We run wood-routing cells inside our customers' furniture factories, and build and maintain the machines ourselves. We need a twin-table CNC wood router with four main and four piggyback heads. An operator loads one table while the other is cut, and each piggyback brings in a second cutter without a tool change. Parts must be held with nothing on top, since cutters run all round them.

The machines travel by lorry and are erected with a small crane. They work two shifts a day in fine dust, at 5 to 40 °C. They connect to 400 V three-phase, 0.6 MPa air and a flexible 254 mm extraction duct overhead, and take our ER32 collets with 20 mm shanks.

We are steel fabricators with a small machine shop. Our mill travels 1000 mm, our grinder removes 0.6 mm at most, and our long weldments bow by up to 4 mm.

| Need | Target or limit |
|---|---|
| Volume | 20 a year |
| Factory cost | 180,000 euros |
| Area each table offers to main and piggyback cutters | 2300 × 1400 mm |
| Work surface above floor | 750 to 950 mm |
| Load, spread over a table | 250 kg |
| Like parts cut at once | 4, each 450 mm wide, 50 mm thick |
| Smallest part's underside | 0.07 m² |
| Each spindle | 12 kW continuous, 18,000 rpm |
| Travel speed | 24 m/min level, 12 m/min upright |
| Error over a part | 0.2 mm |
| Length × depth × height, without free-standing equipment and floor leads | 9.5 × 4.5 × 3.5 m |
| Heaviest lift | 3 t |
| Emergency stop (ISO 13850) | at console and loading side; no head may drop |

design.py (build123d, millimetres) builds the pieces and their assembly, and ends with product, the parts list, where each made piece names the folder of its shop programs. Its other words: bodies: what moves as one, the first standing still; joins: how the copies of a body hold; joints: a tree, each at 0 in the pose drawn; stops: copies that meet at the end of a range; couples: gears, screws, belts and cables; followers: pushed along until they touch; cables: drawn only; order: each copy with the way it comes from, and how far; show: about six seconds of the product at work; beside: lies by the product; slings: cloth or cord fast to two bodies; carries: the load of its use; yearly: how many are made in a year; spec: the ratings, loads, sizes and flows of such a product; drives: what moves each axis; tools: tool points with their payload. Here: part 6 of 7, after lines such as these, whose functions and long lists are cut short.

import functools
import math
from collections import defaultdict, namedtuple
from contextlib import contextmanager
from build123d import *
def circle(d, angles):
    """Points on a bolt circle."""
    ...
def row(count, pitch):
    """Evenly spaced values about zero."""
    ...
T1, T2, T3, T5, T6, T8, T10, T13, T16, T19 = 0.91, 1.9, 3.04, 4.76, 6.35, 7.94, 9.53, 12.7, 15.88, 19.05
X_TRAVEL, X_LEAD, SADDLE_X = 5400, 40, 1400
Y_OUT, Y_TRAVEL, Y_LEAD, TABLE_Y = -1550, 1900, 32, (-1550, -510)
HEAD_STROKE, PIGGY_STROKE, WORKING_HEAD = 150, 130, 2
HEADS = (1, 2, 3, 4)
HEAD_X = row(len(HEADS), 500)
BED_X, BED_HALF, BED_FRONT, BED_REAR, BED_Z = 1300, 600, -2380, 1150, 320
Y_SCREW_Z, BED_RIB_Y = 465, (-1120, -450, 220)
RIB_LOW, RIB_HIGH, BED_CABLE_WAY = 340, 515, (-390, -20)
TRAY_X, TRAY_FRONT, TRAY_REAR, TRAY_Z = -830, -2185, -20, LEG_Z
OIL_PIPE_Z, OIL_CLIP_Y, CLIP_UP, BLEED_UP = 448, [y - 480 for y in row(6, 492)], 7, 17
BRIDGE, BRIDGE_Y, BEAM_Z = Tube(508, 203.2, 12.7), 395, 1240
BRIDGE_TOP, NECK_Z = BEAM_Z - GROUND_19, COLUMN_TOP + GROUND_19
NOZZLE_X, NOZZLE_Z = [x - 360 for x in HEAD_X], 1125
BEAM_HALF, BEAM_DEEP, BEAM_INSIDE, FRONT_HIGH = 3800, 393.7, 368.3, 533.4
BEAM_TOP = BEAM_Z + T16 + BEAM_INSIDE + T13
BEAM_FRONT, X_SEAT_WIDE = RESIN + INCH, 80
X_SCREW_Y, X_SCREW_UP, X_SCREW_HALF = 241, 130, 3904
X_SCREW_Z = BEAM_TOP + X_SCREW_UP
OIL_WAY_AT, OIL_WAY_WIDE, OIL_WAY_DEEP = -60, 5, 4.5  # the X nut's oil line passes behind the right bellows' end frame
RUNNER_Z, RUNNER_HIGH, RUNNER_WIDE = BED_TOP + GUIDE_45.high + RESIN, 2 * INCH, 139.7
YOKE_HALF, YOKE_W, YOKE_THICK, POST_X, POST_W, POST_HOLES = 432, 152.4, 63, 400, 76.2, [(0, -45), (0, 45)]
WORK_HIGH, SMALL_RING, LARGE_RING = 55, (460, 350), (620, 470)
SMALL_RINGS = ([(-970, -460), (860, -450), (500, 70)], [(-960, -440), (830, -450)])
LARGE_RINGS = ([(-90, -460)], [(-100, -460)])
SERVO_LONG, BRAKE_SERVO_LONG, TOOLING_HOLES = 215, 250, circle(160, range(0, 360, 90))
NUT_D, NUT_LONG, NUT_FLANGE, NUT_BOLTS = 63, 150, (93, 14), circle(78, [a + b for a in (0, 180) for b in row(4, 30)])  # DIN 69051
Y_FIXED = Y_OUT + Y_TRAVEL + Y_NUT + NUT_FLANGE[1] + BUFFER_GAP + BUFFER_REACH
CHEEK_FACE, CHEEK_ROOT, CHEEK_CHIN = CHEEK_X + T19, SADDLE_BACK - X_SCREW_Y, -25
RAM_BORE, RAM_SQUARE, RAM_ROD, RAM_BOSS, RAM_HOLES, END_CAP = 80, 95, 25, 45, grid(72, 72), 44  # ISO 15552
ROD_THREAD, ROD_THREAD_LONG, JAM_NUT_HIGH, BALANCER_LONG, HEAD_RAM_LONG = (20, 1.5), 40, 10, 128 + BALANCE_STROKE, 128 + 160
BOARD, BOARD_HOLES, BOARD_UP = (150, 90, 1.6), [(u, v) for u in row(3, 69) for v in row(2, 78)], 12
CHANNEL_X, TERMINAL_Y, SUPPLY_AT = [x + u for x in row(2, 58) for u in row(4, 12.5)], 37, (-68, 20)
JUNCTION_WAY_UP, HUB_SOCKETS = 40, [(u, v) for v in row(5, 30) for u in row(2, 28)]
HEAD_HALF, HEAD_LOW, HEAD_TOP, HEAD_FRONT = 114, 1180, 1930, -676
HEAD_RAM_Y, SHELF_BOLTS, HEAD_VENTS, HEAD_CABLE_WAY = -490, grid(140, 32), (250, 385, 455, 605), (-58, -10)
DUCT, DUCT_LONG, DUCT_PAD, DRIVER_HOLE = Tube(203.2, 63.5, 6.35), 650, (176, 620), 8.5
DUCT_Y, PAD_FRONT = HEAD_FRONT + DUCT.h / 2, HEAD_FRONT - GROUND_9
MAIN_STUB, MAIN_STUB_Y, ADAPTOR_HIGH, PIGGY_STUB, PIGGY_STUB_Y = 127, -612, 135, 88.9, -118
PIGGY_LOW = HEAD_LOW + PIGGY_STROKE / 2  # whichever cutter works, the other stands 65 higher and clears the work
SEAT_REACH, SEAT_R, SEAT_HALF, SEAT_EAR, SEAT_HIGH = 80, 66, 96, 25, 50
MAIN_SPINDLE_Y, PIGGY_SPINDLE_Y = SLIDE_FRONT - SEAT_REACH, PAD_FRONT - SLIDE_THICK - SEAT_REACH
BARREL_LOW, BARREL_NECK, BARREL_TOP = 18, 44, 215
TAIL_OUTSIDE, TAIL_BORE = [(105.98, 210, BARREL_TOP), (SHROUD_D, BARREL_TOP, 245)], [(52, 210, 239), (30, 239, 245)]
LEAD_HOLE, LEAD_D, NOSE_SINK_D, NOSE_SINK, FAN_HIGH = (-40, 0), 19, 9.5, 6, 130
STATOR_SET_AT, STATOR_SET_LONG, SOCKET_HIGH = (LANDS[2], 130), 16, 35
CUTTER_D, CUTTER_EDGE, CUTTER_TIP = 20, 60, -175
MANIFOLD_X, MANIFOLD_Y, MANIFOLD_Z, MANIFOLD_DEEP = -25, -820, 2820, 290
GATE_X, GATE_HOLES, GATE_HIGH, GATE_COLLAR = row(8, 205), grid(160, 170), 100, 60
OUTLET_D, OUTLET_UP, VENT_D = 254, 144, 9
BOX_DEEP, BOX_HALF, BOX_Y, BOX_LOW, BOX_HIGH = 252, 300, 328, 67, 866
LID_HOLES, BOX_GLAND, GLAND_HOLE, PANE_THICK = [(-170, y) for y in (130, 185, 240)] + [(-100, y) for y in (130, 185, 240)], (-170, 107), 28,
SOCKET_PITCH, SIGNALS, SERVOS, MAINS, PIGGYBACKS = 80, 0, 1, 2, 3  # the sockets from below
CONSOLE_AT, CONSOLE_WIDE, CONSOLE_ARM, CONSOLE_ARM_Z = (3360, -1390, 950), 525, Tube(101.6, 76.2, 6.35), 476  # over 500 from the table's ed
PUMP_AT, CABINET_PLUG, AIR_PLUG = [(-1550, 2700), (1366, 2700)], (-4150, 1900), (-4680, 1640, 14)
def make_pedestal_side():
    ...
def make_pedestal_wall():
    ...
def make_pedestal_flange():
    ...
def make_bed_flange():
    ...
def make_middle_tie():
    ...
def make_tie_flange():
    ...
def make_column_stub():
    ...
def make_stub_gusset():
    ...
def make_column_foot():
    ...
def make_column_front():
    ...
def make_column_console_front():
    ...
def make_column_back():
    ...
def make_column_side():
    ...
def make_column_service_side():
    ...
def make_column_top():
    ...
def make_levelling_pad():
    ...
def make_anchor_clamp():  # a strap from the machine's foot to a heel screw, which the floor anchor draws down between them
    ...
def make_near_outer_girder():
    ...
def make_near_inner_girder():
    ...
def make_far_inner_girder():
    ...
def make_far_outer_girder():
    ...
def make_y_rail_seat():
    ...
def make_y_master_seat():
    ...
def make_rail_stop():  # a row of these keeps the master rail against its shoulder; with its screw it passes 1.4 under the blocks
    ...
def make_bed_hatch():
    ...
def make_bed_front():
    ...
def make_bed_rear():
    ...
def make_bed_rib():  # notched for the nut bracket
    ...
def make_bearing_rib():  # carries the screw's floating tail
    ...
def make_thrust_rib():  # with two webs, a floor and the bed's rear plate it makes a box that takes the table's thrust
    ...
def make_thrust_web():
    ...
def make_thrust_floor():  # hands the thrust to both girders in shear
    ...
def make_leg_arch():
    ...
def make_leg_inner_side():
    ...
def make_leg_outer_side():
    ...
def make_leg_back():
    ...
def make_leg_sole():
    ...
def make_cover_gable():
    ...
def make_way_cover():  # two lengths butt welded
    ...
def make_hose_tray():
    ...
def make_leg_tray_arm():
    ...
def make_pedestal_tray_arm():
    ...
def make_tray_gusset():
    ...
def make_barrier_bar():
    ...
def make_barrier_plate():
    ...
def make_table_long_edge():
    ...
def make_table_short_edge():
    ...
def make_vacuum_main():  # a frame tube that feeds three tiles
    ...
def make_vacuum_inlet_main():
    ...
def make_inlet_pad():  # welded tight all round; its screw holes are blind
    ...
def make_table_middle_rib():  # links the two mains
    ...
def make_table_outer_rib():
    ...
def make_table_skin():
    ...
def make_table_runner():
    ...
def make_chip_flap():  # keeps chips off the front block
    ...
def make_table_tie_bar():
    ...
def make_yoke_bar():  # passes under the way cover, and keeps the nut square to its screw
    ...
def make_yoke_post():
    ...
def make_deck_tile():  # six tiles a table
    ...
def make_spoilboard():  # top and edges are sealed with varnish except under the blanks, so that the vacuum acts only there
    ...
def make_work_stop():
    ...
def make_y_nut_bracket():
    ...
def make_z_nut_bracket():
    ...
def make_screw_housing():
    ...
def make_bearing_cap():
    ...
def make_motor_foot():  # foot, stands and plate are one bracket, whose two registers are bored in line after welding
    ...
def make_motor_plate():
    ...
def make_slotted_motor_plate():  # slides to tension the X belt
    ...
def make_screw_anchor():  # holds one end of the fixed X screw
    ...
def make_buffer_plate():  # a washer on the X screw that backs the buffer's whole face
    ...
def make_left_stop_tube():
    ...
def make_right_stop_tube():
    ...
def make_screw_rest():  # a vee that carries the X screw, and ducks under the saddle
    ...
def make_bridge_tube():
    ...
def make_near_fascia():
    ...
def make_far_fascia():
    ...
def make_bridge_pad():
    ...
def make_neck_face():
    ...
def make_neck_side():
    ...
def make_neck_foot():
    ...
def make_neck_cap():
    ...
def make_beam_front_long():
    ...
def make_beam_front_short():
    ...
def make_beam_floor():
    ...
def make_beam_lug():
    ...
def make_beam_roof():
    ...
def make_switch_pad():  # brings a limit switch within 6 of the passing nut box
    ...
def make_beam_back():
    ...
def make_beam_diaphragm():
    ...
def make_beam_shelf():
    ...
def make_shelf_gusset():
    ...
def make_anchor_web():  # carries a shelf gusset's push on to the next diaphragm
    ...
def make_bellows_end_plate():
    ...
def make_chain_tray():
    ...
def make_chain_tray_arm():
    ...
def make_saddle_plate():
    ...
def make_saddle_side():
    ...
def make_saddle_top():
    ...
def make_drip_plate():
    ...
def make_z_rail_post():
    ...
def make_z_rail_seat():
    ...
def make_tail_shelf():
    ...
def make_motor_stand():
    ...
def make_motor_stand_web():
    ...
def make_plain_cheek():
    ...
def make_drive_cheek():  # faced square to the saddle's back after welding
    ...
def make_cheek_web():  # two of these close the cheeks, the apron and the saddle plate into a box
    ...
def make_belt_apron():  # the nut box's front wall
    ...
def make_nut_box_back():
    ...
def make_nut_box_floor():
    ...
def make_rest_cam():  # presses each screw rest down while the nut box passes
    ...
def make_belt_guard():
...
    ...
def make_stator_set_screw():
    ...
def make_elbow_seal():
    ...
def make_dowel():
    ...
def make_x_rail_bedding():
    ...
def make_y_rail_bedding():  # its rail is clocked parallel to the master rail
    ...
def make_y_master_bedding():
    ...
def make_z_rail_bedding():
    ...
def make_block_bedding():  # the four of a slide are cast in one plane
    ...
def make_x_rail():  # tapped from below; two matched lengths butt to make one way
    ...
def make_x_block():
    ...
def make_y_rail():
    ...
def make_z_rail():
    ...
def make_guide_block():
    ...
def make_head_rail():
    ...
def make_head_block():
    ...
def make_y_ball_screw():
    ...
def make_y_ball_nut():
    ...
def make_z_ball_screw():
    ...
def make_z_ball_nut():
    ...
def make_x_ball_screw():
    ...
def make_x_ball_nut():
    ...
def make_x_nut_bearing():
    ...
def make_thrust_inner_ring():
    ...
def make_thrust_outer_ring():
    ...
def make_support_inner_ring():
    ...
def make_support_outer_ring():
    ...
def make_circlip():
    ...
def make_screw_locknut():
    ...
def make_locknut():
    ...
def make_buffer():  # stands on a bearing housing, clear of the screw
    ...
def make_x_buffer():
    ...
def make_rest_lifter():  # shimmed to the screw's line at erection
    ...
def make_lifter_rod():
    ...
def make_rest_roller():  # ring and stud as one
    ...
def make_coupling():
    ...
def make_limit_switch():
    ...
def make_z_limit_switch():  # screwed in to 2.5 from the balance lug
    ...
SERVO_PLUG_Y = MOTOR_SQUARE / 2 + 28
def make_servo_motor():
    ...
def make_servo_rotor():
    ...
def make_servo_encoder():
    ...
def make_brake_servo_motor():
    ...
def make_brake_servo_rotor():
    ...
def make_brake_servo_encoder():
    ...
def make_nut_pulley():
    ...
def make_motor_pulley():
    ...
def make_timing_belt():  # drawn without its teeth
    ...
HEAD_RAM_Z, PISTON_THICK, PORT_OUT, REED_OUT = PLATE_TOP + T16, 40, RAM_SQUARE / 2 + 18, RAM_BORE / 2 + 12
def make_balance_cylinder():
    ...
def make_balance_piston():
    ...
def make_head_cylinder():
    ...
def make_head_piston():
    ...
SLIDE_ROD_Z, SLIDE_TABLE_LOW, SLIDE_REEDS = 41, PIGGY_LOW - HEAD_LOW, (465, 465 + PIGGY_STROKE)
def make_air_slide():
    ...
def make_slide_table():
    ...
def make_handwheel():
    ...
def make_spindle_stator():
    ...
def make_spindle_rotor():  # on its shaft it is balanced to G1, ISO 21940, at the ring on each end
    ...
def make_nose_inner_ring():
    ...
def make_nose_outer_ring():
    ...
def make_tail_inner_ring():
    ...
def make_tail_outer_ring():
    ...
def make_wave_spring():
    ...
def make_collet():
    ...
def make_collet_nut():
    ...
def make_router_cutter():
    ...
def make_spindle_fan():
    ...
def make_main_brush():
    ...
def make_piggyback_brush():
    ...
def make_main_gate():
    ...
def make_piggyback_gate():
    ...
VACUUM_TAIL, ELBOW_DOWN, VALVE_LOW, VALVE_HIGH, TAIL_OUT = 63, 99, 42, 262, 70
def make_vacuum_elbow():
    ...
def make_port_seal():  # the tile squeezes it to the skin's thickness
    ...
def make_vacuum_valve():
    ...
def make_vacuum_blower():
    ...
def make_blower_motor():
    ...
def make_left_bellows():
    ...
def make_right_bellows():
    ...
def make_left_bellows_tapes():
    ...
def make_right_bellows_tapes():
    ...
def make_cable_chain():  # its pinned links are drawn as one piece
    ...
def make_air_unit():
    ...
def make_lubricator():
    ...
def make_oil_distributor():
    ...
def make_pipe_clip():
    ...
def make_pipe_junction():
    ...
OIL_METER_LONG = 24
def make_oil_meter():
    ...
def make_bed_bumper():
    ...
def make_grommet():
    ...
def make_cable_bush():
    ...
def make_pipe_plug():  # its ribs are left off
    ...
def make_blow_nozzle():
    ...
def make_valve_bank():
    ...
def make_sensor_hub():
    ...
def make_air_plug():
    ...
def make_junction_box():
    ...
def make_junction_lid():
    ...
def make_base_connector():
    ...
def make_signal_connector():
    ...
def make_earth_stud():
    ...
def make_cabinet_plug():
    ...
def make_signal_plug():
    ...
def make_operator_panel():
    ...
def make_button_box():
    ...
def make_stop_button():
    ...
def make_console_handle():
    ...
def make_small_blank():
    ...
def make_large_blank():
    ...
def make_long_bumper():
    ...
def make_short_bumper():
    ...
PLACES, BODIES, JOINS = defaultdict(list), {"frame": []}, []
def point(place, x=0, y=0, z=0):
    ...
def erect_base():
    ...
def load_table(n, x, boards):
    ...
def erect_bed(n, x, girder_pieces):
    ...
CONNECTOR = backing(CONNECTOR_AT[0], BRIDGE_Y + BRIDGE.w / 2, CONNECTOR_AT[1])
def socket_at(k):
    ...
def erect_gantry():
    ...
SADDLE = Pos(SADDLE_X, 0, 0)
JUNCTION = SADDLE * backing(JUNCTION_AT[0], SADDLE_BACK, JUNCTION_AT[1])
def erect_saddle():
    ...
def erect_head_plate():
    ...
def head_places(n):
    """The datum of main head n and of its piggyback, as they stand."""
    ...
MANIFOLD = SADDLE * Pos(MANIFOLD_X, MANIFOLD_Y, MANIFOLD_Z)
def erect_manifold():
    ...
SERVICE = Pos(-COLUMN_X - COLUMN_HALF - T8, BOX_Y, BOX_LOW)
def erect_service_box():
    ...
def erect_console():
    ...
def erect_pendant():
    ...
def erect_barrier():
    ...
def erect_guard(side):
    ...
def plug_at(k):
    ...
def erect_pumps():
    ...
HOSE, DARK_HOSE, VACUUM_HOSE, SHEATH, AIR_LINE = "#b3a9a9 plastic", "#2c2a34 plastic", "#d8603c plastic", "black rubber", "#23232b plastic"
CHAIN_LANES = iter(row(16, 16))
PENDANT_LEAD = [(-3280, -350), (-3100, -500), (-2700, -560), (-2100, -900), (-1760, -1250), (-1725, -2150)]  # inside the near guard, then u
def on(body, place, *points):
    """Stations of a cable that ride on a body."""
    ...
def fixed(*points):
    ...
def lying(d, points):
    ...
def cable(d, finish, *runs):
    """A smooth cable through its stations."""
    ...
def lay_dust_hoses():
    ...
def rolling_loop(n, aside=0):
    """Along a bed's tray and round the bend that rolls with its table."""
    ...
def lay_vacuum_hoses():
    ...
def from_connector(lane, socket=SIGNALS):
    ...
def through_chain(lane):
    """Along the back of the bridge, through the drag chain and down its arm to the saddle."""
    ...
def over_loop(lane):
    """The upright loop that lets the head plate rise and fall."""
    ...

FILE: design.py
def to_bed(lane, x, socket=SIGNALS):
    """Down the back of the near column and along the floor to a bed's rear plate."""
    u, v = x + BED_CABLE_WAY[0], Y_SCREW_Z + BED_CABLE_WAY[1]
    return from_connector(lane, socket) + fixed((-2950, 780 + lane, 900), (-2800, 900 + lane, 200), (-2500, 1400 + lane, 8), (u - 400, 1560 + lane, 8), (u - 60, 1500 + lane, v - 120))


def servo_plugs(place, long):
    """A servo's power and feedback cables: diameter, socket at the base, and last stations."""
    leads = ((14, SERVOS, SERVO_PLUG_Y, long - 40), (9, SIGNALS, SERVO_PLUG_Y - 15, long + 22))
    return [(d, socket, [point(place, 0, y + out, z) for out in (70, 0)]) for d, socket, y, z in leads]


def lay_frame_cables():
    hang = [(-3300, 790, 1080), (-3365, 770, 900), (-3400, 750, 700), (-3420, 740, 469), (-3472, 760, 240), (-3540, 930, 60), (-3560, 1286, 22), (-3761, 1500, 22)]
    for k, d, u in ((SIGNALS, 24, 60), (SERVOS, 28, 34), (MAINS, 44, -2), (PIGGYBACKS, 44, -48)):  # a screened trunk to each socket
        cable(d, SHEATH, on("frame", socket_at(k), (u, 0, 70), (u, -10, 125)), on("frame", Pos(-u, 0), *hang), on("frame", plug_at(k), (40, -200, 30), (0, -60, 35)))
    cable(8, "#8fb62e plastic", on("frame", socket_at(SERVOS), (65, 0, 50), (105, 0, 48)), on("frame", PLACES["Earth stud"][0], (0, 35, 16), (0, 7, 10)))  # the frame's earth bond
    for n, x in enumerate((-BED_X, BED_X)):
        for lane, (d, socket, plug) in zip((0, 16), servo_plugs(PLACES["Servo motor"][n], SERVO_LONG)):
            cable(d, SHEATH, to_bed(lane + 48 * n, x, socket)[:-1], fixed((x - 150 + lane, 1400, 30), (x + lane, BED_REAR - 30, 130), *plug))
        for lane, out, switch in zip((28, 34), (1, -1), PLACES["Limit switch"][2 * n:2 * n + 2]):
            u, v, y = x + BED_CABLE_WAY[0] + lane - 31, Y_SCREW_Z + BED_CABLE_WAY[1], switch.position.Y
            ribs = [w + step for w in (BED_REAR, Y_FIXED, *BED_RIB_Y[::-1]) for step in (40, -60) if w > y]
            cable(5, SHEATH, to_bed(lane + 48 * n, x), fixed(*[(u, w, v) for w in ribs]), on("frame", switch, (100 * out, -50, 25), (55 * out, 0, 6), (20 * out, 0, 6)))
    for lane, switch in zip((120, 126), PLACES["Limit switch"][4:]):
        x, y = switch.position.X, BEAM_FRONT + BEAM_DEEP + lane - 100
        cable(5, SHEATH, from_connector(lane), fixed((-3050, 680, 1330), (-2990, y, 1560), (x - 40, y, 1580), (x, y - 5, BEAM_TOP + 4)),
              on("frame", switch, (0, 160, 3 - T13), (0, 70, 3 - T13), (0, 13, 6)))
    arm = Pos(*CONSOLE_AT[:2])
    cable(18, SHEATH, to_bed(110, BED_X)[:-1], lying(18, [(1900, 1650), (2250, 1000)]), fixed((2250, 620, 300), (2250, 20, 300)), fixed((2700, -230, 230), (3023, -400, 390), (3225, -1000, 390)),
          on("frame", arm, (0, 0, 250), (0, 0, 420), (0, 0, CONSOLE_AT[2] + 40)), on("frame", PLACES["Operator panel"][0], (0, 0, -130), (0, 0, -70)))
    gland, inlet = SERVICE * Pos(BOX_GLAND[0], -BOX_HALF, BOX_GLAND[1]), SERVICE * Pos(*LID_HOLES[2], BOX_HIGH)
    cable(18, SHEATH, on("frame", CONNECTOR, (0, -30, 40), (0, -90, 40)), on("frame", inlet, (0, 0, 40), (0, 0, -60), (0, 0, -560)), on("frame", gland, (0, 300, 0), (0, 40, 0), (0, -50, 0), (-25, -160, -70)),
          lying(18, PENDANT_LEAD), fixed((-1725, -2400, 70), (-1650, -2530, 260)), on("frame", PLACES["Button box"][0], (0, -130, 0), (0, -60, 28)))
    cable(14, "grey plastic", on("frame", PLACES["Button box"][0], (-85, -60, 20), (-95, -110, -50)), fixed((-1700, -2460, 300), (-1690, -2400, 80)),
          lying(14, [(-1680, -2150), (-1700, -1000), (-1990, -800), (-2010, -300)]), on("frame", PLACES["Vacuum valve"][0], (110, -50, 130), (33, 0, 170)))
    for lane, x, valve in zip((98, 104), (-BED_X, BED_X), PLACES["Vacuum valve"]):
        cable(7, SHEATH, to_bed(lane, x)[:-2], on("frame", valve, (-260, 1400, 4 - TRAY_Z), (-90, 900, 60), (-70, 700, 260), (-70, 130, 260), (-80, 30, 200), (-33, 0, 170)))
    for motor in PLACES["Blower motor"]:
        x = motor.position.X
        cable(16, SHEATH, on("frame", Pos(*CABINET_PLUG), (40, 0, 35), (200, -60, 20)), lying(16, [(-3300, 1480), (-2960, 1800), (-2990, 2300), (-2830, 2830), (-2360, 3190), (-1900, 4050), (x - 750, 4150)][:6 + (x > 0)]), on("frame", motor, (330, 0, -100), (200, 150, -200), (45, 150, -200)))


def out_of_box(hole, aside=0):
    """Up through a grommet in the service box's lid."""
    return on("frame", SERVICE * Pos(*LID_HOLES[hole], BOX_HIGH), *[(aside, 0, z) for z in (-60, -12, 12, 40)])


def lay_spindle_leads():
    """Each lead stands in an arch beside its cylinder, which pays out the strokes of head and piggyback."""
    for n, x in enumerate(HEAD_X, 1):
        head, slide = head_places(n)
        lid = [(HEAD_CABLE_WAY[0], HEAD_RAM_Y + HEAD_CABLE_WAY[1], HEAD_TOP + z) for z in (40, -60)]
        for body, socket, spindle, u, y, path in ((f"head {n}", MAINS, head * Pos(0, MAIN_SPINDLE_Y, HEAD_LOW + SEAT_HIGH), -110, -400, [(-110, -530, 2100), *lid]),
                                                  (f"piggyback {n}", PIGGYBACKS, slide * Pos(0, PIGGY_SPINDLE_Y, PIGGY_LOW + SEAT_HIGH), -130, -382, [(-130, -570, 2100), (-135, -640, 1960), (-125, -750, 1920)])):
            lane, top = next(CHAIN_LANES), TAIL_OUTSIDE[1][2] + FAN_HIGH + SOCKET_HIGH
            along, fork = [(x + u - 160 * (1 if n > 1 else -1), y, 2180), (x + u, y, 2260), (x + u, y, 2340)], (*LEAD_HOLE, top + 4)
            cable(15, SHEATH, from_connector(lane, socket), through_chain(lane), over_loop(lane), on("head plate", SADDLE, *along), on(f"head {n}", head, (u, -470, 2570), (u, -940 - y, 2490), *path),
                  on(body, spindle, (*LEAD_HOLE, top + 50), fork))
            cable(12, SHEATH, on(body, spindle, fork, (*LEAD_HOLE, BARREL_TOP - 8)))  # the stator's cores
            cable(5, SHEATH, on(body, spindle, fork, (-32, -30, top + 14), (-24, -55, top - 10), (-20, -60, top - SOCKET_HIGH - 20)))  # the fan's own cores


def lay_sensor_leads():
    """The Z limit switches and the reed switches of heads and piggybacks meet in the hub."""
    hub, lane = PLACES["Sensor hub"][0], next(CHAIN_LANES)
    plugs = [on("saddle", hub, (u, v, 70), (u, v, 33)) for u, v in HUB_SOCKETS]
    cable(10, SHEATH, from_connector(lane), through_chain(lane), on("saddle", SADDLE, (-565, -10, 2440), (-545, -50, 2300), (-555, -70, 2180)), on("saddle", hub, (-16, 120, 10), (-16, 90, 10)))
    for switch, plug in zip(PLACES["Z limit switch"], plugs):
        cable(4, SHEATH, on("saddle", switch, (0, 0, 23), (0, 0, 60), (60, 0, 105)), plug)
    for n, ram, plug in zip(HEADS, PLACES["Head cylinder"], plugs[2:]):
        cable(5, SHEATH, on("head plate", ram, (0, -REED_OUT, 80), (0, -REED_OUT - 2, 220), (-50, -75, 270), (-75, 0, 200), (-70, 90, 90), (-130 if n > 1 else 30, 125, 50)),
              over_loop(140 + 15 * n)[::-1], on("saddle", SADDLE, (-560 + 5 * n, 10, 2420), (-560 + 5 * n, 20, 2180)), plug)
    for n, x, slide, plug in zip(HEADS, HEAD_X, PLACES["Air slide"], plugs[6:]):
        cable(5, SHEATH, on(f"head {n}", slide, *[(-43, up, SLIDE_ROD_Z) for up in SLIDE_REEDS], (-110, 720, 30)),
              on(f"head {n}", head_places(n)[0], (-146, -640, 1970), (-144, -570, 2100), (-144, -558, 2490), (-144, -470, 2570)),
              on("head plate", SADDLE * Pos(x - 144, -370), (0, 0, 2340), (0, 0, 2260), (-160 if n > 1 else 160, 0, 2180)),
              over_loop(200 + 15 * n)[::-1], on("saddle", SADDLE, (-585 + 5 * n, 10, 2420), (-585 + 5 * n, 20, 2180)), plug)


def lay_saddle_cables():
    for place, long, path in ((PLACES["Servo motor"][2], SERVO_LONG, [(-520, 30, 2480), (100, 200, 2450)]), (PLACES["Brake servo motor"][0], BRAKE_SERVO_LONG, [(-540, 20, 2520), (-150, 50, 2670)])):
        for d, socket, plug in servo_plugs(place, long):
            lane = next(CHAIN_LANES)
            cable(d, SHEATH, from_connector(lane, socket), through_chain(lane), on("saddle", SADDLE * Pos(0, 0, d), *path), on("saddle", Location(), *plug))
    lane, bank = next(CHAIN_LANES), PLACES["Valve bank"][0]
    down_the_back = [(-545, -20, 2440), (-470, -45, 2280)]
    cable(12, SHEATH, from_connector(lane), through_chain(lane), on("saddle", SADDLE, *down_the_back), on("saddle", JUNCTION, *[(0, y, JUNCTION_WAY_UP) for y in (130, 85, 60)]))
    over_the_guard = [(-310, -50, 1860), (-220, -50, 1940), (-215, -50, 2130), (-150, -50, 2182), (150, -50, 2182), (480, -50, 2200)]
    cable(12, SHEATH, on("saddle", JUNCTION, *[(0, -y, JUNCTION_WAY_UP) for y in (60, 85, 125)]), on("saddle", SADDLE, *over_the_guard), on("saddle", bank, (8, 160, 45), (8, 108, 45)))
    for x, y in [SUPPLY_AT] + [(x, side * TERMINAL_Y) for x in CHANNEL_X for side in (-1, 1)]:  # a pair of cores to each terminal
        mouth = math.copysign(60, y)
        cable(3, "grey plastic", on("saddle", JUNCTION, (0, mouth, JUNCTION_WAY_UP), (0.8 * x, 0.85 * mouth, 34), (x, y, BOARD_UP + 8)))


def lay_bed_oil_lines():
    """A shut main along each bed; a tube from it is tied to the vacuum hose, and ends at the metering valve in the table's nut."""
    for n, x in enumerate((-BED_X, BED_X), 1):
        wall = x - BED_HALF - CLIP_UP
        cable(6, "copper", on("frame", PLACES["Lubricator"][0], (-105, 12, 80 + x / 130), (-150, 70, 150)), out_of_box(0, x / 200),
              fixed((-3240, 700, 980)), to_bed(130 + x / 300, x)[3:-2], fixed((wall - 90, 1330, 60), (wall - 12, 1150, 380), (wall - 2, 980, OIL_PIPE_Z), *[(wall, y, OIL_PIPE_Z) for y in OIL_CLIP_Y[::-1]]))
        cable(4, "copper", on("frame", PLACES["Pipe junction"][n - 1], (-48, -BLEED_UP, CLIP_UP), (-260, -BLEED_UP, 3)))  # the bleed valve's spout
        across = [(-600, RUNNER_Z - 17), (-425, RUNNER_Z - 17), (-385, 610), (-378, 560), (-330, 537), (-135, 537), (-95, 505)]
        cable(4, AIR_LINE, fixed((wall, -120, OIL_PIPE_Z), (wall - 95, -140, 400), (wall - 170, -280, 160)), rolling_loop(n, VACUUM_TAIL / 2 + 6),
              on(f"table {n}", Pos(x, TABLE_Y[n - 1] + YOKE_W / 2 + 6), (-740, 250, 620), (-680, 60, 640), *[(u, 0, z) for u, z in across]),
              on(f"table {n}", PLACES["Oil meter"][n - 1], (0, 0, OIL_METER_LONG + 12), (0, 0, OIL_METER_LONG - 2)))


def lay_oil_lines():
    """From the pump through the chain to the distributor, and on to the X and Z nuts."""
    lane, oiler = next(CHAIN_LANES), PLACES["Oil distributor"][0]
    cable(6, AIR_LINE, on("frame", PLACES["Lubricator"][0], (-105, 12, 100), (-160, 60, 160)), out_of_box(0), fixed((-3230, 690, 1000)), through_chain(lane),
          on("saddle", SADDLE, (-690, -30, 2430), (-770, -85, 2200), (-800, -85, 1600)), on("saddle", oiler, (14, -24, 85), (14, -24, 58)))
    behind = on("saddle", SADDLE, (-810, -72, 1590), (-785, -75, 1740), (-735, -60, 1825), (-660, -45, 1835), (-260, -25, 1840), (-215, -25, 1920), (-210, -25, 2130), (-195, -25, 2185))
    groove = SADDLE * Pos(CHEEK_FACE + OIL_WAY_DEEP / 2, X_SCREW_Y + OIL_WAY_AT, X_SCREW_Z)
    for u, end in ((14, on("saddle", SADDLE, (-130, -25, 2195), (160, -25, 2185), (205, -10, 2130), (200, 80, 1950))
                    + on("saddle", groove, (6, -28, 174), *[(0, 0, z) for z in (150, 135, 85, 76)], (6, 0, 58), (6, 1, 49))),
                   (-14, on("saddle", SADDLE, (-140, -110, 2215), (-135, -270, 2210), (-135, -300, 2180), (-145, -270, 2130), (-210, -230, 1950))
                    + on("head plate", PLACES["Z ball nut"][0], (-170, -10, -65), (-100, 0, 0), (2 - NUT_FLANGE[0] / 2, 0, NUT_FLANGE[1] / 2)))):
        cable(4, AIR_LINE, on("saddle", oiler, (u, 24, 58), (u, 24, 85)), behind, end)


def lay_air_supply():
    """From the shop's line to the air unit, and on to the oil pump, the blow nozzles and the valve bank."""
    unit, lane = PLACES["Air unit"][0], next(CHAIN_LANES)
    cable(19, AIR_LINE, on("frame", PLACES["Air plug"][0], (0, 0, 0), (0, 0, 120)), lying(19, [(-3850, 1560), (-3640, 1260)]), fixed((-3560, 880, 90), (-3440, 690, 469), (-3380, 680, 900), (-3280, 590, 1020)),
          out_of_box(3)[::-1], on("frame", unit, (0, 190, 170), (175, 90, 110), (175, 0, 70), (113, 0, 70)))
    cable(6, AIR_LINE, on("frame", unit, (-113, -20, 50), (-165, -40, 50), (-165, 100, 50)), on("frame", PLACES["Lubricator"][0], (-150, 80, 75), (-78, 80, 75)))
    for k, nozzle in enumerate(PLACES["Blow nozzle"]):
        back, front, top = BRIDGE_Y + BRIDGE.w / 2 + 45, BRIDGE_Y - BRIDGE.w / 2 + 8 * k + 8, BRIDGE_TOP + 8
        branch = fixed((nozzle.position.X - 120, front, top)) + on("frame", nozzle, (-10, 85, 30), (0, 35, 40))
        if k:
            cable(6, AIR_LINE, fixed((NOZZLE_X[0] - 120, front - 8 * k, top), (NOZZLE_X[0], front, top)), branch)
        else:
            cable(10, AIR_LINE, on("frame", unit, (-113, 20, 40), (-215, 60, 70)), out_of_box(4),
                  fixed((-3160, back, 1020), (-2300, back, 1120), (-2050, back - 20, top - 5), (-2000, 560, top), (-2000, 260, top), (-1900, front, top)), branch)
    for u, v in ((-40, -10), (-50, 15)):  # the leads of the blow-off valve and the dump valve
        cable(6, SHEATH, on("frame", CONNECTOR, (u, -30, 40), (u, -90, 40)), out_of_box(5)[::-1], on("frame", unit, (-220, v + 20, 100), (-113, v, 95)))
    cable(14, AIR_LINE, on("frame", unit, (-110, 0, 70), (-190, 20, 110)), out_of_box(1), fixed((-3230, 690, 1000)), through_chain(lane),
          on("saddle", SADDLE, (-500, 10, 2450), (-250, 0, 2230), (450, -20, 2240)), on("saddle", PLACES["Valve bank"][0], (25, 190, 30), (25, 140, 12)))


def lay_air_lines():
    """Two tubes from each valve to its cylinder or slide; the one that lowers it opens its blast gate, and a piggyback's shuts the main gate."""
    bank = PLACES["Valve bank"][0]
    for k, v in enumerate(row(8, 28)):
        n, u = k // 2 + 1, 160 + 12 * k
        x, head = HEAD_X[n - 1], head_places(n)[0]
        for beside, port, slide_port in ((0, END_CAP / 2, 1640), (9, HEAD_RAM_LONG - END_CAP / 2, 1785)):
            rise = (on("saddle", bank, (35 - 2 * beside, v, 62), (45 - 2 * beside, v, 105 + beside))
                    + on("saddle", SADDLE * Pos(0, beside), (u + 260, 40, 2190), (u + 20, -30, 2300), (u, -200, 2380 + beside), (u, -310, 2560)))
            if k % 2:
                end = on(f"head {n}", head * Pos(beside, 0), (135, -450, 2300), (135, -640, 1900)) + on(f"head {n}", head, (100, PAD_FRONT - SLIDE_ROD_Z, slide_port + 25), (30, PAD_FRONT - SLIDE_ROD_Z, slide_port))
            else:
                end = on("head plate", PLACES["Head cylinder"][n - 1], (115, 20, port + 45), (PORT_OUT - 2, 0, port))
            cable(8, AIR_LINE, rise, on("saddle", SADDLE, ((u + x + 130) / 2, beside - 370, 2740)), on("head plate", SADDLE, (x + 120 + 15 * (k % 2), beside - 420, 2560)), end)
        cable(6, AIR_LINE, rise[-2:], on("saddle", SADDLE, ((u + GATE_X[k]) / 2, -430, 2740)),
              on("saddle", MANIFOLD, (GATE_X[k] + 102, 200, -50), (GATE_X[k] + 102, -110, -45), (GATE_X[k] + 60, -190, -30), (GATE_X[k] + 11, -190, -30)))
        if k % 2:
            cable(6, AIR_LINE, on("saddle", MANIFOLD * Pos(GATE_X[k], 0), (102, -110, -45), (70, -250, -58), (-60, -300, -55)), on("saddle", MANIFOLD * Pos(GATE_X[k - 1], 0), (60, -300, -30), (11, -300, -30)))
    for k, ram in enumerate(PLACES["Balance cylinder"]):
        cable(10, AIR_LINE, on("saddle", bank, (-20 - 14 * k, 125, 18), (-20 - 14 * k, 135, 90)), on("saddle", SADDLE, (520, 10 - 14 * k, 2275)), on("saddle", ram, (160, -30, 50), (PORT_OUT - 2, 0, END_CAP / 2)))


def lay_cables():
    lay_dust_hoses()
    lay_vacuum_hoses()
    lay_frame_cables()
    lay_spindle_leads()
    lay_saddle_cables()
    lay_sensor_leads()
    lay_air_supply()
    lay_bed_oil_lines()
    lay_oil_lines()
    lay_air_lines()


erect_base()
NEAR_BOARDS = erect_bed(1, -BED_X, ("Near outer girder", "Near inner girder"))
FAR_BOARDS = erect_bed(2, BED_X, ("Far inner girder", "Far outer girder"))
erect_gantry()
erect_saddle()
load_table(1, -BED_X, NEAR_BOARDS)
load_table(2, BED_X, FAR_BOARDS)
erect_head_plate()
erect_manifold()
erect_service_box()
erect_pendant()
erect_barrier()
erect_guard(-1)
erect_guard(1)
erect_console()
erect_pumps()
lay_cables()


def rout_ring(table, centre, across, head, spindle, spindle_y, corners):
    """Moves that lead a cutter from corner to corner round the inside of an octagonal ring."""
    x = (-BED_X, BED_X)[table - 1] + centre[0] - SADDLE_X - HEAD_X[head - 1]
    y = spindle_y - TABLE_Y[table - 1] - centre[1]
    path = circle((across - CUTTER_D - 2) / math.cos(math.pi / 8), [112.5 + 45 * k for k in range(corners)])
    return [{"move": {"saddle": round(x + u), f"table {table}": round(y - v), spindle: 900 * k}, "seconds": 0.22, "steady": True} for k, (u, v) in enumerate(path, 2)]


def select(mains=(), piggybacks=()):
    """The strokes that lower the heads named and raise the others."""
    return {f"{kind} {n}": stroke * ((n in down) - (n == WORKING_HEAD))
            for kind, stroke, down in (("head", HEAD_STROKE, mains), ("piggyback", PIGGY_STROKE, piggybacks)) for n in HEADS}


FIRST_RING = rout_ring(2, LARGE_RINGS[1][0], LARGE_RING[1], WORKING_HEAD, f"piggyback spindle {WORKING_HEAD}", PIGGY_SPINDLE_Y, 9)
NEXT_RING = rout_ring(1, SMALL_RINGS[0][1], SMALL_RING[1], 1, "spindle 1", MAIN_SPINDLE_Y, 6)
RUN_UP = {name: 900 for n in HEADS for name in (f"spindle {n}", f"piggyback spindle {n}") if name not in FIRST_RING[0]["move"]}
SHOW = [
    {"move": {"head plate": -11, f"piggyback spindle {WORKING_HEAD}": 900}, "seconds": 0.3, "steady": True},
    *FIRST_RING,
    {"move": {"head plate": 180}, "seconds": 0.5},
    {"move": {"saddle": -500, "table 1": 750, "table 2": -500, **select(HEADS, HEADS), **RUN_UP}, "seconds": 1, "steady": True},
    {"move": {**NEXT_RING[0]["move"], "table 2": Y_OUT - TABLE_Y[1], **select([1])}, "seconds": 1, "steady": True},
    {"move": {"head plate": -45}, "seconds": 0.5},
    *NEXT_RING[1:],
]

FIRST_DUCT = head_places(1)[0] * Pos(0, 0, HEAD_LOW)
FLOWS = [  # chips and air, up a head's duct and through the manifold
    {"of": "air", "in": point(FIRST_DUCT, 0, DUCT_Y, 10), "out": point(FIRST_DUCT, 0, MAIN_STUB_Y, DUCT_LONG + ADAPTOR_HIGH - 10), "bore": 45},
    {"of": "air", "in": point(MANIFOLD, GATE_X[0], 0, 10 - GATE_HIGH), "out": point(MANIFOLD, 0, MANIFOLD_DEEP / 2 + 80, T6 + OUTLET_UP), "bore": 115},
]

if __name__ == "__main__":
    assembly = Compound(children=[
        *[at * make_pedestal_side() for at in PLACES["Pedestal side"]],  # Pedestal side
        *[at * make_pedestal_wall() for at in PLACES["Pedestal wall"]],  # Pedestal wall
        *[at * make_pedestal_flange() for at in PLACES["Pedestal flange"]],  # Pedestal flange
        *[at * make_bed_flange() for at in PLACES["Bed flange"]],  # Bed flange
        *[at * make_middle_tie() for at in PLACES["Middle tie"]],  # Middle tie
        *[at * make_tie_flange() for at in PLACES["Tie flange"]],  # Tie flange
        *[at * make_column_stub() for at in PLACES["Column stub"]],  # Column stub
        *[at * make_stub_gusset() for at in PLACES["Stub gusset"]],  # Stub gusset
        *[at * make_column_foot() for at in PLACES["Column foot"]],  # Column foot
        *[at * make_column_front() for at in PLACES["Column front"]],  # Column front
        *[at * make_column_console_front() for at in PLACES["Column console front"]],  # Column console front
        *[at * make_column_back() for at in PLACES["Column back"]],  # Column back
        *[at * make_column_side() for at in PLACES["Column side"]],  # Column side
        *[at * make_column_service_side() for at in PLACES["Column service side"]],  # Column service side
        *[at * make_column_top() for at in PLACES["Column top"]],  # Column top
        *[at * make_levelling_pad() for at in PLACES["Levelling pad"]],  # Levelling pad
        *[at * make_anchor_clamp() for at in PLACES["Anchor clamp"]],  # Anchor clamp
        *[at * make_near_outer_girder() for at in PLACES["Near outer girder"]],  # Near outer girder
        *[at * make_near_inner_girder() for at in PLACES["Near inner girder"]],  # Near inner girder
        *[at * make_far_inner_girder() for at in PLACES["Far inner girder"]],  # Far inner girder
        *[at * make_far_outer_girder() for at in PLACES["Far outer girder"]],  # Far outer girder
        *[at * make_y_rail_seat() for at in PLACES["Y rail seat"]],  # Y rail seat
        *[at * make_y_master_seat() for at in PLACES["Y master seat"]],  # Y master seat
        *[at * make_rail_stop() for at in PLACES["Rail stop"]],  # Rail stop
        *[at * make_bed_hatch() for at in PLACES["Bed hatch"]],  # Bed hatch
        *[at * make_bed_front() for at in PLACES["Bed front"]],  # Bed front
        *[at * make_bed_rear() for at in PLACES["Bed rear"]],  # Bed rear
        *[at * make_bed_rib() for at in PLACES["Bed rib"]],  # Bed rib
        *[at * make_bearing_rib() for at in PLACES["Bearing rib"]],  # Bearing rib
        *[at * make_thrust_rib() for at in PLACES["Thrust rib"]],  # Thrust rib
        *[at * make_thrust_web() for at in PLACES["Thrust web"]],  # Thrust web
        *[at * make_thrust_floor() for at in PLACES["Thrust floor"]],  # Thrust floor
        *[at * make_leg_arch() for at in PLACES["Leg arch"]],  # Leg arch
        *[at * make_leg_inner_side() for at in PLACES["Leg inner side"]],  # Leg inner side
        *[at * make_leg_outer_side() for at in PLACES["Leg outer side"]],  # Leg outer side
        *[at * make_leg_back() for at in PLACES["Leg back"]],  # Leg back
        *[at * make_leg_sole() for at in PLACES["Leg sole"]],  # Leg sole
        *[at * make_cover_gable() for at in PLACES["Cover gable"]],  # Cover gable
        *[at * make_way_cover() for at in PLACES["Way cover"]],  # Way cover
        *[at * make_hose_tray() for at in PLACES["Hose tray"]],  # Hose tray
        *[at * make_leg_tray_arm() for at in PLACES["Leg tray arm"]],  # Leg tray arm
        *[at * make_pedestal_tray_arm() for at in PLACES["Pedestal tray arm"]],  # Pedestal tray arm
        *[at * make_tray_gusset() for at in PLACES["Tray gusset"]],  # Tray gusset
        *[at * make_barrier_bar() for at in PLACES["Barrier bar"]],  # Barrier bar
        *[at * make_barrier_plate() for at in PLACES["Barrier plate"]],  # Barrier plate
        *[at * make_table_long_edge() for at in PLACES["Table long edge"]],  # Table long edge
        *[at * make_table_short_edge() for at in PLACES["Table short edge"]],  # Table short edge
        *[at * make_vacuum_main() for at in PLACES["Vacuum main"]],  # Vacuum main
        *[at * make_vacuum_inlet_main() for at in PLACES["Vacuum inlet main"]],  # Vacuum inlet main
        *[at * make_inlet_pad() for at in PLACES["Inlet pad"]],  # Inlet pad
        *[at * make_table_middle_rib() for at in PLACES["Table middle rib"]],  # Table middle rib
        *[at * make_table_outer_rib() for at in PLACES["Table outer rib"]],  # Table outer rib
        *[at * make_table_skin() for at in PLACES["Table skin"]],  # Table skin
        *[at * make_table_runner() for at in PLACES["Table runner"]],  # Table runner
        *[at * make_chip_flap() for at in PLACES["Chip flap"]],  # Chip flap
        *[at * make_table_tie_bar() for at in PLACES["Table tie bar"]],  # Table tie bar
        *[at * make_yoke_bar() for at in PLACES["Yoke bar"]],  # Yoke bar
        *[at * make_yoke_post() for at in PLACES["Yoke post"]],  # Yoke post
        *[at * make_deck_tile() for at in PLACES["Deck tile"]],  # Deck tile
        *[at * make_spoilboard() for at in PLACES["Spoilboard"]],  # Spoilboard
        *[at * make_work_stop() for at in PLACES["Work stop"]],  # Work stop
        *[at * make_y_nut_bracket() for at in PLACES["Y nut bracket"]],  # Y nut bracket
        *[at * make_z_nut_bracket() for at in PLACES["Z nut bracket"]],  # Z nut bracket
        *[at * make_screw_housing() for at in PLACES["Screw housing"]],  # Screw housing
        *[at * make_bearing_cap() for at in PLACES["Bearing cap"]],  # Bearing cap
        *[at * make_motor_foot() for at in PLACES["Motor foot"]],  # Motor foot
        *[at * make_motor_plate() for at in PLACES["Motor plate"]],  # Motor plate
        *[at * make_slotted_motor_plate() for at in PLACES["Slotted motor plate"]],  # Slotted motor plate
        *[at * make_screw_anchor() for at in PLACES["Screw anchor"]],  # Screw anchor

        *[at * make_buffer_plate() for at in PLACES["Buffer plate"]],  # Buffer plate
        *[at * make_left_stop_tube() for at in PLACES["Left stop tube"]],  # Left stop tube
        *[at * make_right_stop_tube() for at in PLACES["Right stop tube"]],  # Right stop tube
        *[at * make_screw_rest() for at in PLACES["Screw rest"]],  # Screw rest
        *[at * make_bridge_tube() for at in PLACES["Bridge tube"]],  # Bridge tube
        *[at * make_near_fascia() for at in PLACES["Near fascia"]],  # Near fascia
        *[at * make_far_fascia() for at in PLACES["Far fascia"]],  # Far fascia
        *[at * make_bridge_pad() for at in PLACES["Bridge pad"]],  # Bridge pad
        *[at * make_neck_face() for at in PLACES["Neck face"]],  # Neck face
        *[at * make_neck_side() for at in PLACES["Neck side"]],  # Neck side
        *[at * make_neck_foot() for at in PLACES["Neck foot"]],  # Neck foot
        *[at * make_neck_cap() for at in PLACES["Neck cap"]],  # Neck cap
        *[at * make_beam_front_long() for at in PLACES["Beam front long"]],  # Beam front long
        *[at * make_beam_front_short() for at in PLACES["Beam front short"]],  # Beam front short
        *[at * make_beam_floor() for at in PLACES["Beam floor"]],  # Beam floor
        *[at * make_beam_lug() for at in PLACES["Beam lug"]],  # Beam lug
        *[at * make_beam_roof() for at in PLACES["Beam roof"]],  # Beam roof
        *[at * make_switch_pad() for at in PLACES["Switch pad"]],  # Switch pad
        *[at * make_beam_back() for at in PLACES["Beam back"]],  # Beam back
        *[at * make_beam_diaphragm() for at in PLACES["Beam diaphragm"]],  # Beam diaphragm
        *[at * make_beam_shelf() for at in PLACES["Beam shelf"]],  # Beam shelf
        *[at * make_shelf_gusset() for at in PLACES["Shelf gusset"]],  # Shelf gusset
        *[at * make_anchor_web() for at in PLACES["Anchor web"]],  # Anchor web
        *[at * make_bellows_end_plate() for at in PLACES["Bellows end plate"]],  # Bellows end plate
        *[at * make_chain_tray() for at in PLACES["Chain tray"]],  # Chain tray
        *[at * make_chain_tray_arm() for at in PLACES["Chain tray arm"]],  # Chain tray arm
        *[at * make_saddle_plate() for at in PLACES["Saddle plate"]],  # Saddle plate
        *[at * make_saddle_side() for at in PLACES["Saddle side"]],  # Saddle side
        *[at * make_saddle_top() for at in PLACES["Saddle top"]],  # Saddle top
        *[at * make_drip_plate() for at in PLACES["Drip plate"]],  # Drip plate
        *[at * make_z_rail_post() for at in PLACES["Z rail post"]],  # Z rail post
        *[at * make_z_rail_seat() for at in PLACES["Z rail seat"]],  # Z rail seat
        *[at * make_tail_shelf() for at in PLACES["Tail shelf"]],  # Tail shelf
        *[at * make_motor_stand() for at in PLACES["Motor stand"]],  # Motor stand
        *[at * make_motor_stand_web() for at in PLACES["Motor stand web"]],  # Motor stand web
        *[at * make_plain_cheek() for at in PLACES["Plain cheek"]],  # Plain cheek
        *[at * make_drive_cheek() for at in PLACES["Drive cheek"]],  # Drive cheek
        *[at * make_cheek_web() for at in PLACES["Cheek web"]],  # Cheek web
        *[at * make_belt_apron() for at in PLACES["Belt apron"]],  # Belt apron
        *[at * make_nut_box_back() for at in PLACES["Nut box back"]],  # Nut box back
        *[at * make_nut_box_floor() for at in PLACES["Nut box floor"]],  # Nut box floor
        *[at * make_rest_cam() for at in PLACES["Rest cam"]],  # Rest cam
        *[at * make_belt_guard() for at in PLACES["Belt guard"]],  # Belt guard
        *[at * make_chain_arm_side() for at in PLACES["Chain arm side"]],  # Chain arm side
        *[at * make_chain_arm_floor() for at in PLACES["Chain arm floor"]],  # Chain arm floor
        *[at * make_chain_seat() for at in PLACES["Chain seat"]],  # Chain seat
        *[at * make_loop_strap() for at in PLACES["Loop strap"]],  # Loop strap
        *[at * make_valve_board() for at in PLACES["Valve board"]],  # Valve board
        *[at * make_head_plate() for at in PLACES["Head plate"]],  # Head plate
        *[at * make_plate_spine() for at in PLACES["Plate spine"]],  # Plate spine
        *[at * make_z_runner() for at in PLACES["Z runner"]],  # Z runner
        *[at * make_plate_lower_rib() for at in PLACES["Plate lower rib"]],  # Plate lower rib
        *[at * make_plate_top_rib() for at in PLACES["Plate top rib"]],  # Plate top rib
        *[at * make_plate_end() for at in PLACES["Plate end"]],  # Plate end
        *[at * make_balance_lug() for at in PLACES["Balance lug"]],  # Balance lug
        *[at * make_cylinder_shelf() for at in PLACES["Cylinder shelf"]],  # Cylinder shelf
        *[at * make_depth_stop() for at in PLACES["Depth stop"]],  # Depth stop
        *[at * make_head_slide() for at in PLACES["Head slide"]],  # Head slide
        *[at * make_head_side() for at in PLACES["Head side"]],  # Head side
        *[at * make_head_lid() for at in PLACES["Head lid"]],  # Head lid
        *[at * make_head_duct() for at in PLACES["Head duct"]],  # Head duct
        *[at * make_duct_pad() for at in PLACES["Duct pad"]],  # Duct pad
        *[at * make_air_baffle() for at in PLACES["Air baffle"]],  # Air baffle
        *[at * make_duct_adaptor() for at in PLACES["Duct adaptor"]],  # Duct adaptor
        *[at * make_spindle_seat() for at in PLACES["Spindle seat"]],  # Spindle seat
        *[at * make_main_hood() for at in PLACES["Main hood"]],  # Main hood
        *[at * make_piggyback_hood() for at in PLACES["Piggyback hood"]],  # Piggyback hood
        *[at * make_hood_stub() for at in PLACES["Hood stub"]],  # Hood stub
        *[at * make_spindle_shaft() for at in PLACES["Spindle shaft"]],  # Spindle shaft
        *[at * make_spindle_nose() for at in PLACES["Spindle nose"]],  # Spindle nose
        *[at * make_nose_cap() for at in PLACES["Nose cap"]],  # Nose cap
        *[at * make_spindle_barrel() for at in PLACES["Spindle barrel"]],  # Spindle barrel
        *[at * make_spindle_shroud() for at in PLACES["Spindle shroud"]],  # Spindle shroud
        *[at * make_spindle_tail() for at in PLACES["Spindle tail"]],  # Spindle tail
        *[at * make_lower_post() for at in PLACES["Lower post"]],  # Lower post
        *[at * make_lower_post_flange() for at in PLACES["Lower post flange"]],  # Lower post flange
        *[at * make_upper_post_flange() for at in PLACES["Upper post flange"]],  # Upper post flange
        *[at * make_upper_post() for at in PLACES["Upper post"]],  # Upper post
        *[at * make_manifold_arm() for at in PLACES["Manifold arm"]],  # Manifold arm
        *[at * make_knee_gusset() for at in PLACES["Knee gusset"]],  # Knee gusset
        *[at * make_manifold_front() for at in PLACES["Manifold front"]],  # Manifold front
        *[at * make_manifold_back() for at in PLACES["Manifold back"]],  # Manifold back
        *[at * make_manifold_wrap() for at in PLACES["Manifold wrap"]],  # Manifold wrap
        *[at * make_manifold_floor() for at in PLACES["Manifold floor"]],  # Manifold floor
        *[at * make_manifold_outlet() for at in PLACES["Manifold outlet"]],  # Manifold outlet
        *[at * make_service_back() for at in PLACES["Service back"]],  # Service back
        *[at * make_service_shell() for at in PLACES["Service shell"]],  # Service shell
        *[at * make_service_lid() for at in PLACES["Service lid"]],  # Service lid
        *[at * make_service_pane() for at in PLACES["Service pane"]],  # Service pane
        *[at * make_connector_plate() for at in PLACES["Connector plate"]],  # Connector plate
        *[at * make_console_root() for at in PLACES["Console root"]],  # Console root
        *[at * make_console_arm() for at in PLACES["Console arm"]],  # Console arm
        *[at * make_console_arm_cap() for at in PLACES["Console arm cap"]],  # Console arm cap
        *[at * make_console_post() for at in PLACES["Console post"]],  # Console post
        *[at * make_console_collar() for at in PLACES["Console collar"]],  # Console collar
        *[at * make_console_flange() for at in PLACES["Console flange"]],  # Console flange
        *[at * make_console_foot() for at in PLACES["Console foot"]],  # Console foot
        *[at * make_console_pan() for at in PLACES["Console pan"]],  # Console pan
        *[at * make_console_hood() for at in PLACES["Console hood"]],  # Console hood
        *[at * make_console_side() for at in PLACES["Console side"]],  # Console side
        *[at * make_pendant_foot() for at in PLACES["Pendant foot"]],  # Pendant foot
        *[at * make_pendant_stalk() for at in PLACES["Pendant stalk"]],  # Pendant stalk
        *[at * make_pendant_plate() for at in PLACES["Pendant plate"]],  # Pendant plate
        *[at * make_guard_post() for at in PLACES["Guard post"]],  # Guard post
        *[at * make_guard_upright() for at in PLACES["Guard upright"]],  # Guard upright
        *[at * make_guard_front_rail() for at in PLACES["Guard front rail"]],  # Guard front rail
        *[at * make_guard_side_rail() for at in PLACES["Guard side rail"]],  # Guard side rail
        *[at * make_guard_back_rail() for at in PLACES["Guard back rail"]],  # Guard back rail
        *[at * make_guard_spur() for at in PLACES["Guard spur"]],  # Guard spur
        *[at * make_guard_plate() for at in PLACES["Guard plate"]],  # Guard plate
        *[at * make_guard_lug() for at in PLACES["Guard lug"]],  # Guard lug
        *[at * make_jack_screw() for at in PLACES["Jack screw"]],  # Jack screw
        *[at * make_jack_nut() for at in PLACES["Jack nut"]],  # Jack nut
        *[at * make_clamp_bolt() for at in PLACES["Clamp bolt"]],  # Clamp bolt
        *[at * make_heel_screw() for at in PLACES["Heel screw"]],  # Heel screw
        *[at * make_floor_anchor() for at in PLACES["Floor anchor"]],  # Floor anchor
        *[at * make_floor_nut() for at in PLACES["Floor nut"]],  # Floor nut
        *[at * make_jam_nut() for at in PLACES["Jam nut"]],  # Jam nut
        *[at * make_tile_washer() for at in PLACES["Tile washer"]],  # Tile washer
        *[at * make_slot_washer() for at in PLACES["Slot washer"]],  # Slot washer
        *[at * make_clinch_nut() for at in PLACES["Clinch nut"]],  # Clinch nut
        *[at * make_chain_nut() for at in PLACES["Chain nut"]],  # Chain nut
        *[at * make_anchor_set_screw() for at in PLACES["Anchor set screw"]],  # Anchor set screw
        *[at * make_anchor_nut() for at in PLACES["Anchor nut"]],  # Anchor nut
        *[at * make_stator_set_screw() for at in PLACES["Stator set screw"]],  # Stator set screw
        *[at * make_elbow_seal() for at in PLACES["Elbow seal"]],  # Elbow seal
        *[at * make_dowel() for at in PLACES["Dowel"]],  # Dowel
        *[at * make_x_rail_bedding() for at in PLACES["X rail bedding"]],  # X rail bedding
        *[at * make_y_rail_bedding() for at in PLACES["Y rail bedding"]],  # Y rail bedding
        *[at * make_y_master_bedding() for at in PLACES["Y master bedding"]],  # Y master bedding
        *[at * make_z_rail_bedding() for at in PLACES["Z rail bedding"]],  # Z rail bedding
        *[at * make_block_bedding() for at in PLACES["Block bedding"]],  # Block bedding
        *[at * make_x_rail() for at in PLACES["X rail"]],  # X rail
        *[at * make_x_block() for at in PLACES["X block"]],  # X block
        *[at * make_y_rail() for at in PLACES["Y rail"]],  # Y rail
        *[at * make_z_rail() for at in PLACES["Z rail"]],  # Z rail
        *[at * make_guide_block() for at in PLACES["Guide block"]],  # Guide block
        *[at * make_head_rail() for at in PLACES["Head rail"]],  # Head rail
        *[at * make_head_block() for at in PLACES["Head block"]],  # Head block
        *[at * make_y_ball_screw() for at in PLACES["Y ball screw"]],  # Y ball screw
        *[at * make_y_ball_nut() for at in PLACES["Y ball nut"]],  # Y ball nut
        *[at * make_z_ball_screw() for at in PLACES["Z ball screw"]],  # Z ball screw
        *[at * make_z_ball_nut() for at in PLACES["Z ball nut"]],  # Z ball nut
        *[at * make_x_ball_screw() for at in PLACES["X ball screw"]],  # X ball screw
        *[at * make_x_ball_nut() for at in PLACES["X ball nut"]],  # X ball nut
        *[at * make_x_nut_bearing() for at in PLACES["X nut bearing"]],  # X nut bearing
        *[at * make_thrust_inner_ring() for at in PLACES["Thrust inner ring"]],  # Thrust inner ring
        *[at * make_thrust_outer_ring() for at in PLACES["Thrust outer ring"]],  # Thrust outer ring
        *[at * make_support_inner_ring() for at in PLACES["Support inner ring"]],  # Support inner ring
        *[at * make_support_outer_ring() for at in PLACES["Support outer ring"]],  # Support outer ring
        *[at * make_circlip() for at in PLACES["Circlip"]],  # Circlip
        *[at * make_screw_locknut() for at in PLACES["Screw locknut"]],  # Screw locknut
        *[at * make_locknut() for at in PLACES["Locknut"]],  # Locknut
        *[at * make_buffer() for at in PLACES["Buffer"]],  # Buffer
        *[at * make_x_buffer() for at in PLACES["X buffer"]],  # X buffer
        *[at * make_rest_lifter() for at in PLACES["Rest lifter"]],  # Rest lifter
        *[at * make_lifter_rod() for at in PLACES["Lifter rod"]],  # Lifter rod
        *[at * make_rest_roller() for at in PLACES["Rest roller"]],  # Rest roller
        *[at * make_coupling() for at in PLACES["Coupling"]],  # Coupling
        *[at * make_limit_switch() for at in PLACES["Limit switch"]],  # Limit switch
        *[at * make_z_limit_switch() for at in PLACES["Z limit switch"]],  # Z limit switch
        *[at * make_servo_motor() for at in PLACES["Servo motor"]],  # Servo motor
        *[at * make_servo_rotor() for at in PLACES["Servo rotor"]],  # Servo rotor
        *[at * make_servo_encoder() for at in PLACES["Servo encoder"]],  # Servo encoder
        *[at * make_brake_servo_motor() for at in PLACES["Brake servo motor"]],  # Brake servo motor
        *[at * make_brake_servo_rotor() for at in PLACES["Brake servo rotor"]],  # Brake servo rotor
        *[at * make_brake_servo_encoder() for at in PLACES["Brake servo encoder"]],  # Brake servo encoder
        *[at * make_nut_pulley() for at in PLACES["Nut pulley"]],  # Nut pulley
        *[at * make_motor_pulley() for at in PLACES["Motor pulley"]],  # Motor pulley
        *[at * make_timing_belt() for at in PLACES["Timing belt"]],  # Timing belt
        *[at * make_balance_cylinder() for at in PLACES["Balance cylinder"]],  # Balance cylinder
        *[at * make_balance_piston() for at in PLACES["Balance piston"]],  # Balance piston
        *[at * make_head_cylinder() for at in PLACES["Head cylinder"]],  # Head cylinder
        *[at * make_head_piston() for at in PLACES["Head piston"]],  # Head piston
        *[at * make_air_slide() for at in PLACES["Air slide"]],  # Air slide
        *[at * make_slide_table() for at in PLACES["Slide table"]],  # Slide table
        *[at * make_handwheel() for at in PLACES["Handwheel"]],  # Handwheel
        *[at * make_spindle_stator() for at in PLACES["Spindle stator"]],  # Spindle stator
        *[at * make_spindle_rotor() for at in PLACES["Spindle rotor"]],  # Spindle rotor
        *[at * make_nose_inner_ring() for at in PLACES["Nose inner ring"]],  # Nose inner ring
        *[at * make_nose_outer_ring() for at in PLACES["Nose outer ring"]],  # Nose outer ring
        *[at * make_tail_inner_ring() for at in PLACES["Tail inner ring"]],  # Tail inner ring
        *[at * make_tail_outer_ring() for at in PLACES["Tail outer ring"]],  # Tail outer ring
        *[at * make_wave_spring() for at in PLACES["Wave spring"]],  # Wave spring
        *[at * make_collet() for at in PLACES["Collet"]],  # Collet
        *[at * make_collet_nut() for at in PLACES["Collet nut"]],  # Collet nut
        *[at * make_router_cutter() for at in PLACES["Router cutter"]],  # Router cutter
        *[at * make_spindle_fan() for at in PLACES["Spindle fan"]],  # Spindle fan
        *[at * make_main_brush() for at in PLACES["Main brush"]],  # Main brush
        *[at * make_piggyback_brush() for at in PLACES["Piggyback brush"]],  # Piggyback brush
        *[at * make_main_gate() for at in PLACES["Main gate"]],  # Main gate
        *[at * make_piggyback_gate() for at in PLACES["Piggyback gate"]],  # Piggyback gate
        *[at * make_vacuum_elbow() for at in PLACES["Vacuum elbow"]],  # Vacuum elbow
        *[at * make_port_seal() for at in PLACES["Port seal"]],  # Port seal
        *[at * make_vacuum_valve() for at in PLACES["Vacuum valve"]],  # Vacuum valve
        *[at * make_vacuum_blower() for at in PLACES["Vacuum blower"]],  # Vacuum blower
        *[at * make_blower_motor() for at in PLACES["Blower motor"]],  # Blower motor
        *[at * make_left_bellows() for at in PLACES["Left bellows"]],  # Left bellows
        *[at * make_right_bellows() for at in PLACES["Right bellows"]],  # Right bellows
        *[at * make_left_bellows_tapes() for at in PLACES["Left bellows tapes"]],  # Left bellows tapes
        *[at * make_right_bellows_tapes() for at in PLACES["Right bellows tapes"]],  # Right bellows tapes
        *[at * make_cable_chain() for at in PLACES["Cable chain"]],  # Cable chain
        *[at * make_air_unit() for at in PLACES["Air unit"]],  # Air unit
        *[at * make_lubricator() for at in PLACES["Lubricator"]],  # Lubricator
        *[at * make_oil_distributor() for at in PLACES["Oil distributor"]],  # Oil distributor
        *[at * make_pipe_clip() for at in PLACES["Pipe clip"]],  # Pipe clip
        *[at * make_pipe_junction() for at in PLACES["Pipe junction"]],  # Pipe junction
        *[at * make_oil_meter() for at in PLACES["Oil meter"]],  # Oil meter
        *[at * make_bed_bumper() for at in PLACES["Bed bumper"]],  # Bed bumper
        *[at * make_grommet() for at in PLACES["Grommet"]],  # Grommet
        *[at * make_cable_bush() for at in PLACES["Cable bush"]],  # Cable bush
        *[at * make_pipe_plug() for at in PLACES["Pipe plug"]],  # Pipe plug
        *[at * make_blow_nozzle() for at in PLACES["Blow nozzle"]],  # Blow nozzle
        *[at * make_valve_bank() for at in PLACES["Valve bank"]],  # Valve bank
        *[at * make_sensor_hub() for at in PLACES["Sensor hub"]],  # Sensor hub
        *[at * make_air_plug() for at in PLACES["Air plug"]],  # Air plug
        *[at * make_junction_box() for at in PLACES["Junction box"]],  # Junction box
        *[at * make_junction_lid() for at in PLACES["Junction lid"]],  # Junction lid
        *[at * make_base_connector() for at in PLACES["Base connector"]],  # Base connector
        *[at * make_signal_connector() for at in PLACES["Signal connector"]],  # Signal connector
        *[at * make_earth_stud() for at in PLACES["Earth stud"]],  # Earth stud
        *[at * make_cabinet_plug() for at in PLACES["Cabinet plug"]],  # Cabinet plug
        *[at * make_signal_plug() for at in PLACES["Signal plug"]],  # Signal plug
        *[at * make_operator_panel() for at in PLACES["Operator panel"]],  # Operator panel
        *[at * make_button_box() for at in PLACES["Button box"]],  # Button box
        *[at * make_stop_button() for at in PLACES["Stop button"]],  # Stop button
        *[at * make_console_handle() for at in PLACES["Console handle"]],  # Console handle
        *[at * make_small_blank() for at in PLACES["Small blank"]],  # Small blank
        *[at * make_large_blank() for at in PLACES["Large blank"]],  # Large blank
        *[at * make_long_bumper() for at in PLACES["Long bumper"]],  # Long bumper
        *[at * make_short_bumper() for at in PLACES["Short bumper"]],  # Short bumper
        *[at * make_cap_screw(3, 8) for at in PLACES["Cap screw M3x8"]],  # Cap screw M3x8
        *[at * make_cap_screw(4, 8) for at in PLACES["Cap screw M4x8"]],  # Cap screw M4x8
        *[at * make_cap_screw(4, 10) for at in PLACES["Cap screw M4x10"]],  # Cap screw M4x10
        *[at * make_cap_screw(4, 16) for at in PLACES["Cap screw M4x16"]],  # Cap screw M4x16
        *[at * make_cap_screw(4, 30) for at in PLACES["Cap screw M4x30"]],  # Cap screw M4x30
        *[at * make_cap_screw(5, 12) for at in PLACES["Cap screw M5x12"]],  # Cap screw M5x12
        *[at * make_cap_screw(5, 16) for at in PLACES["Cap screw M5x16"]],  # Cap screw M5x16
        *[at * make_cap_screw(5, 25) for at in PLACES["Cap screw M5x25"]],  # Cap screw M5x25
        *[at * make_cap_screw(5, 50) for at in PLACES["Cap screw M5x50"]],  # Cap screw M5x50
        *[at * make_cap_screw(6, 10) for at in PLACES["Cap screw M6x10"]],  # Cap screw M6x10
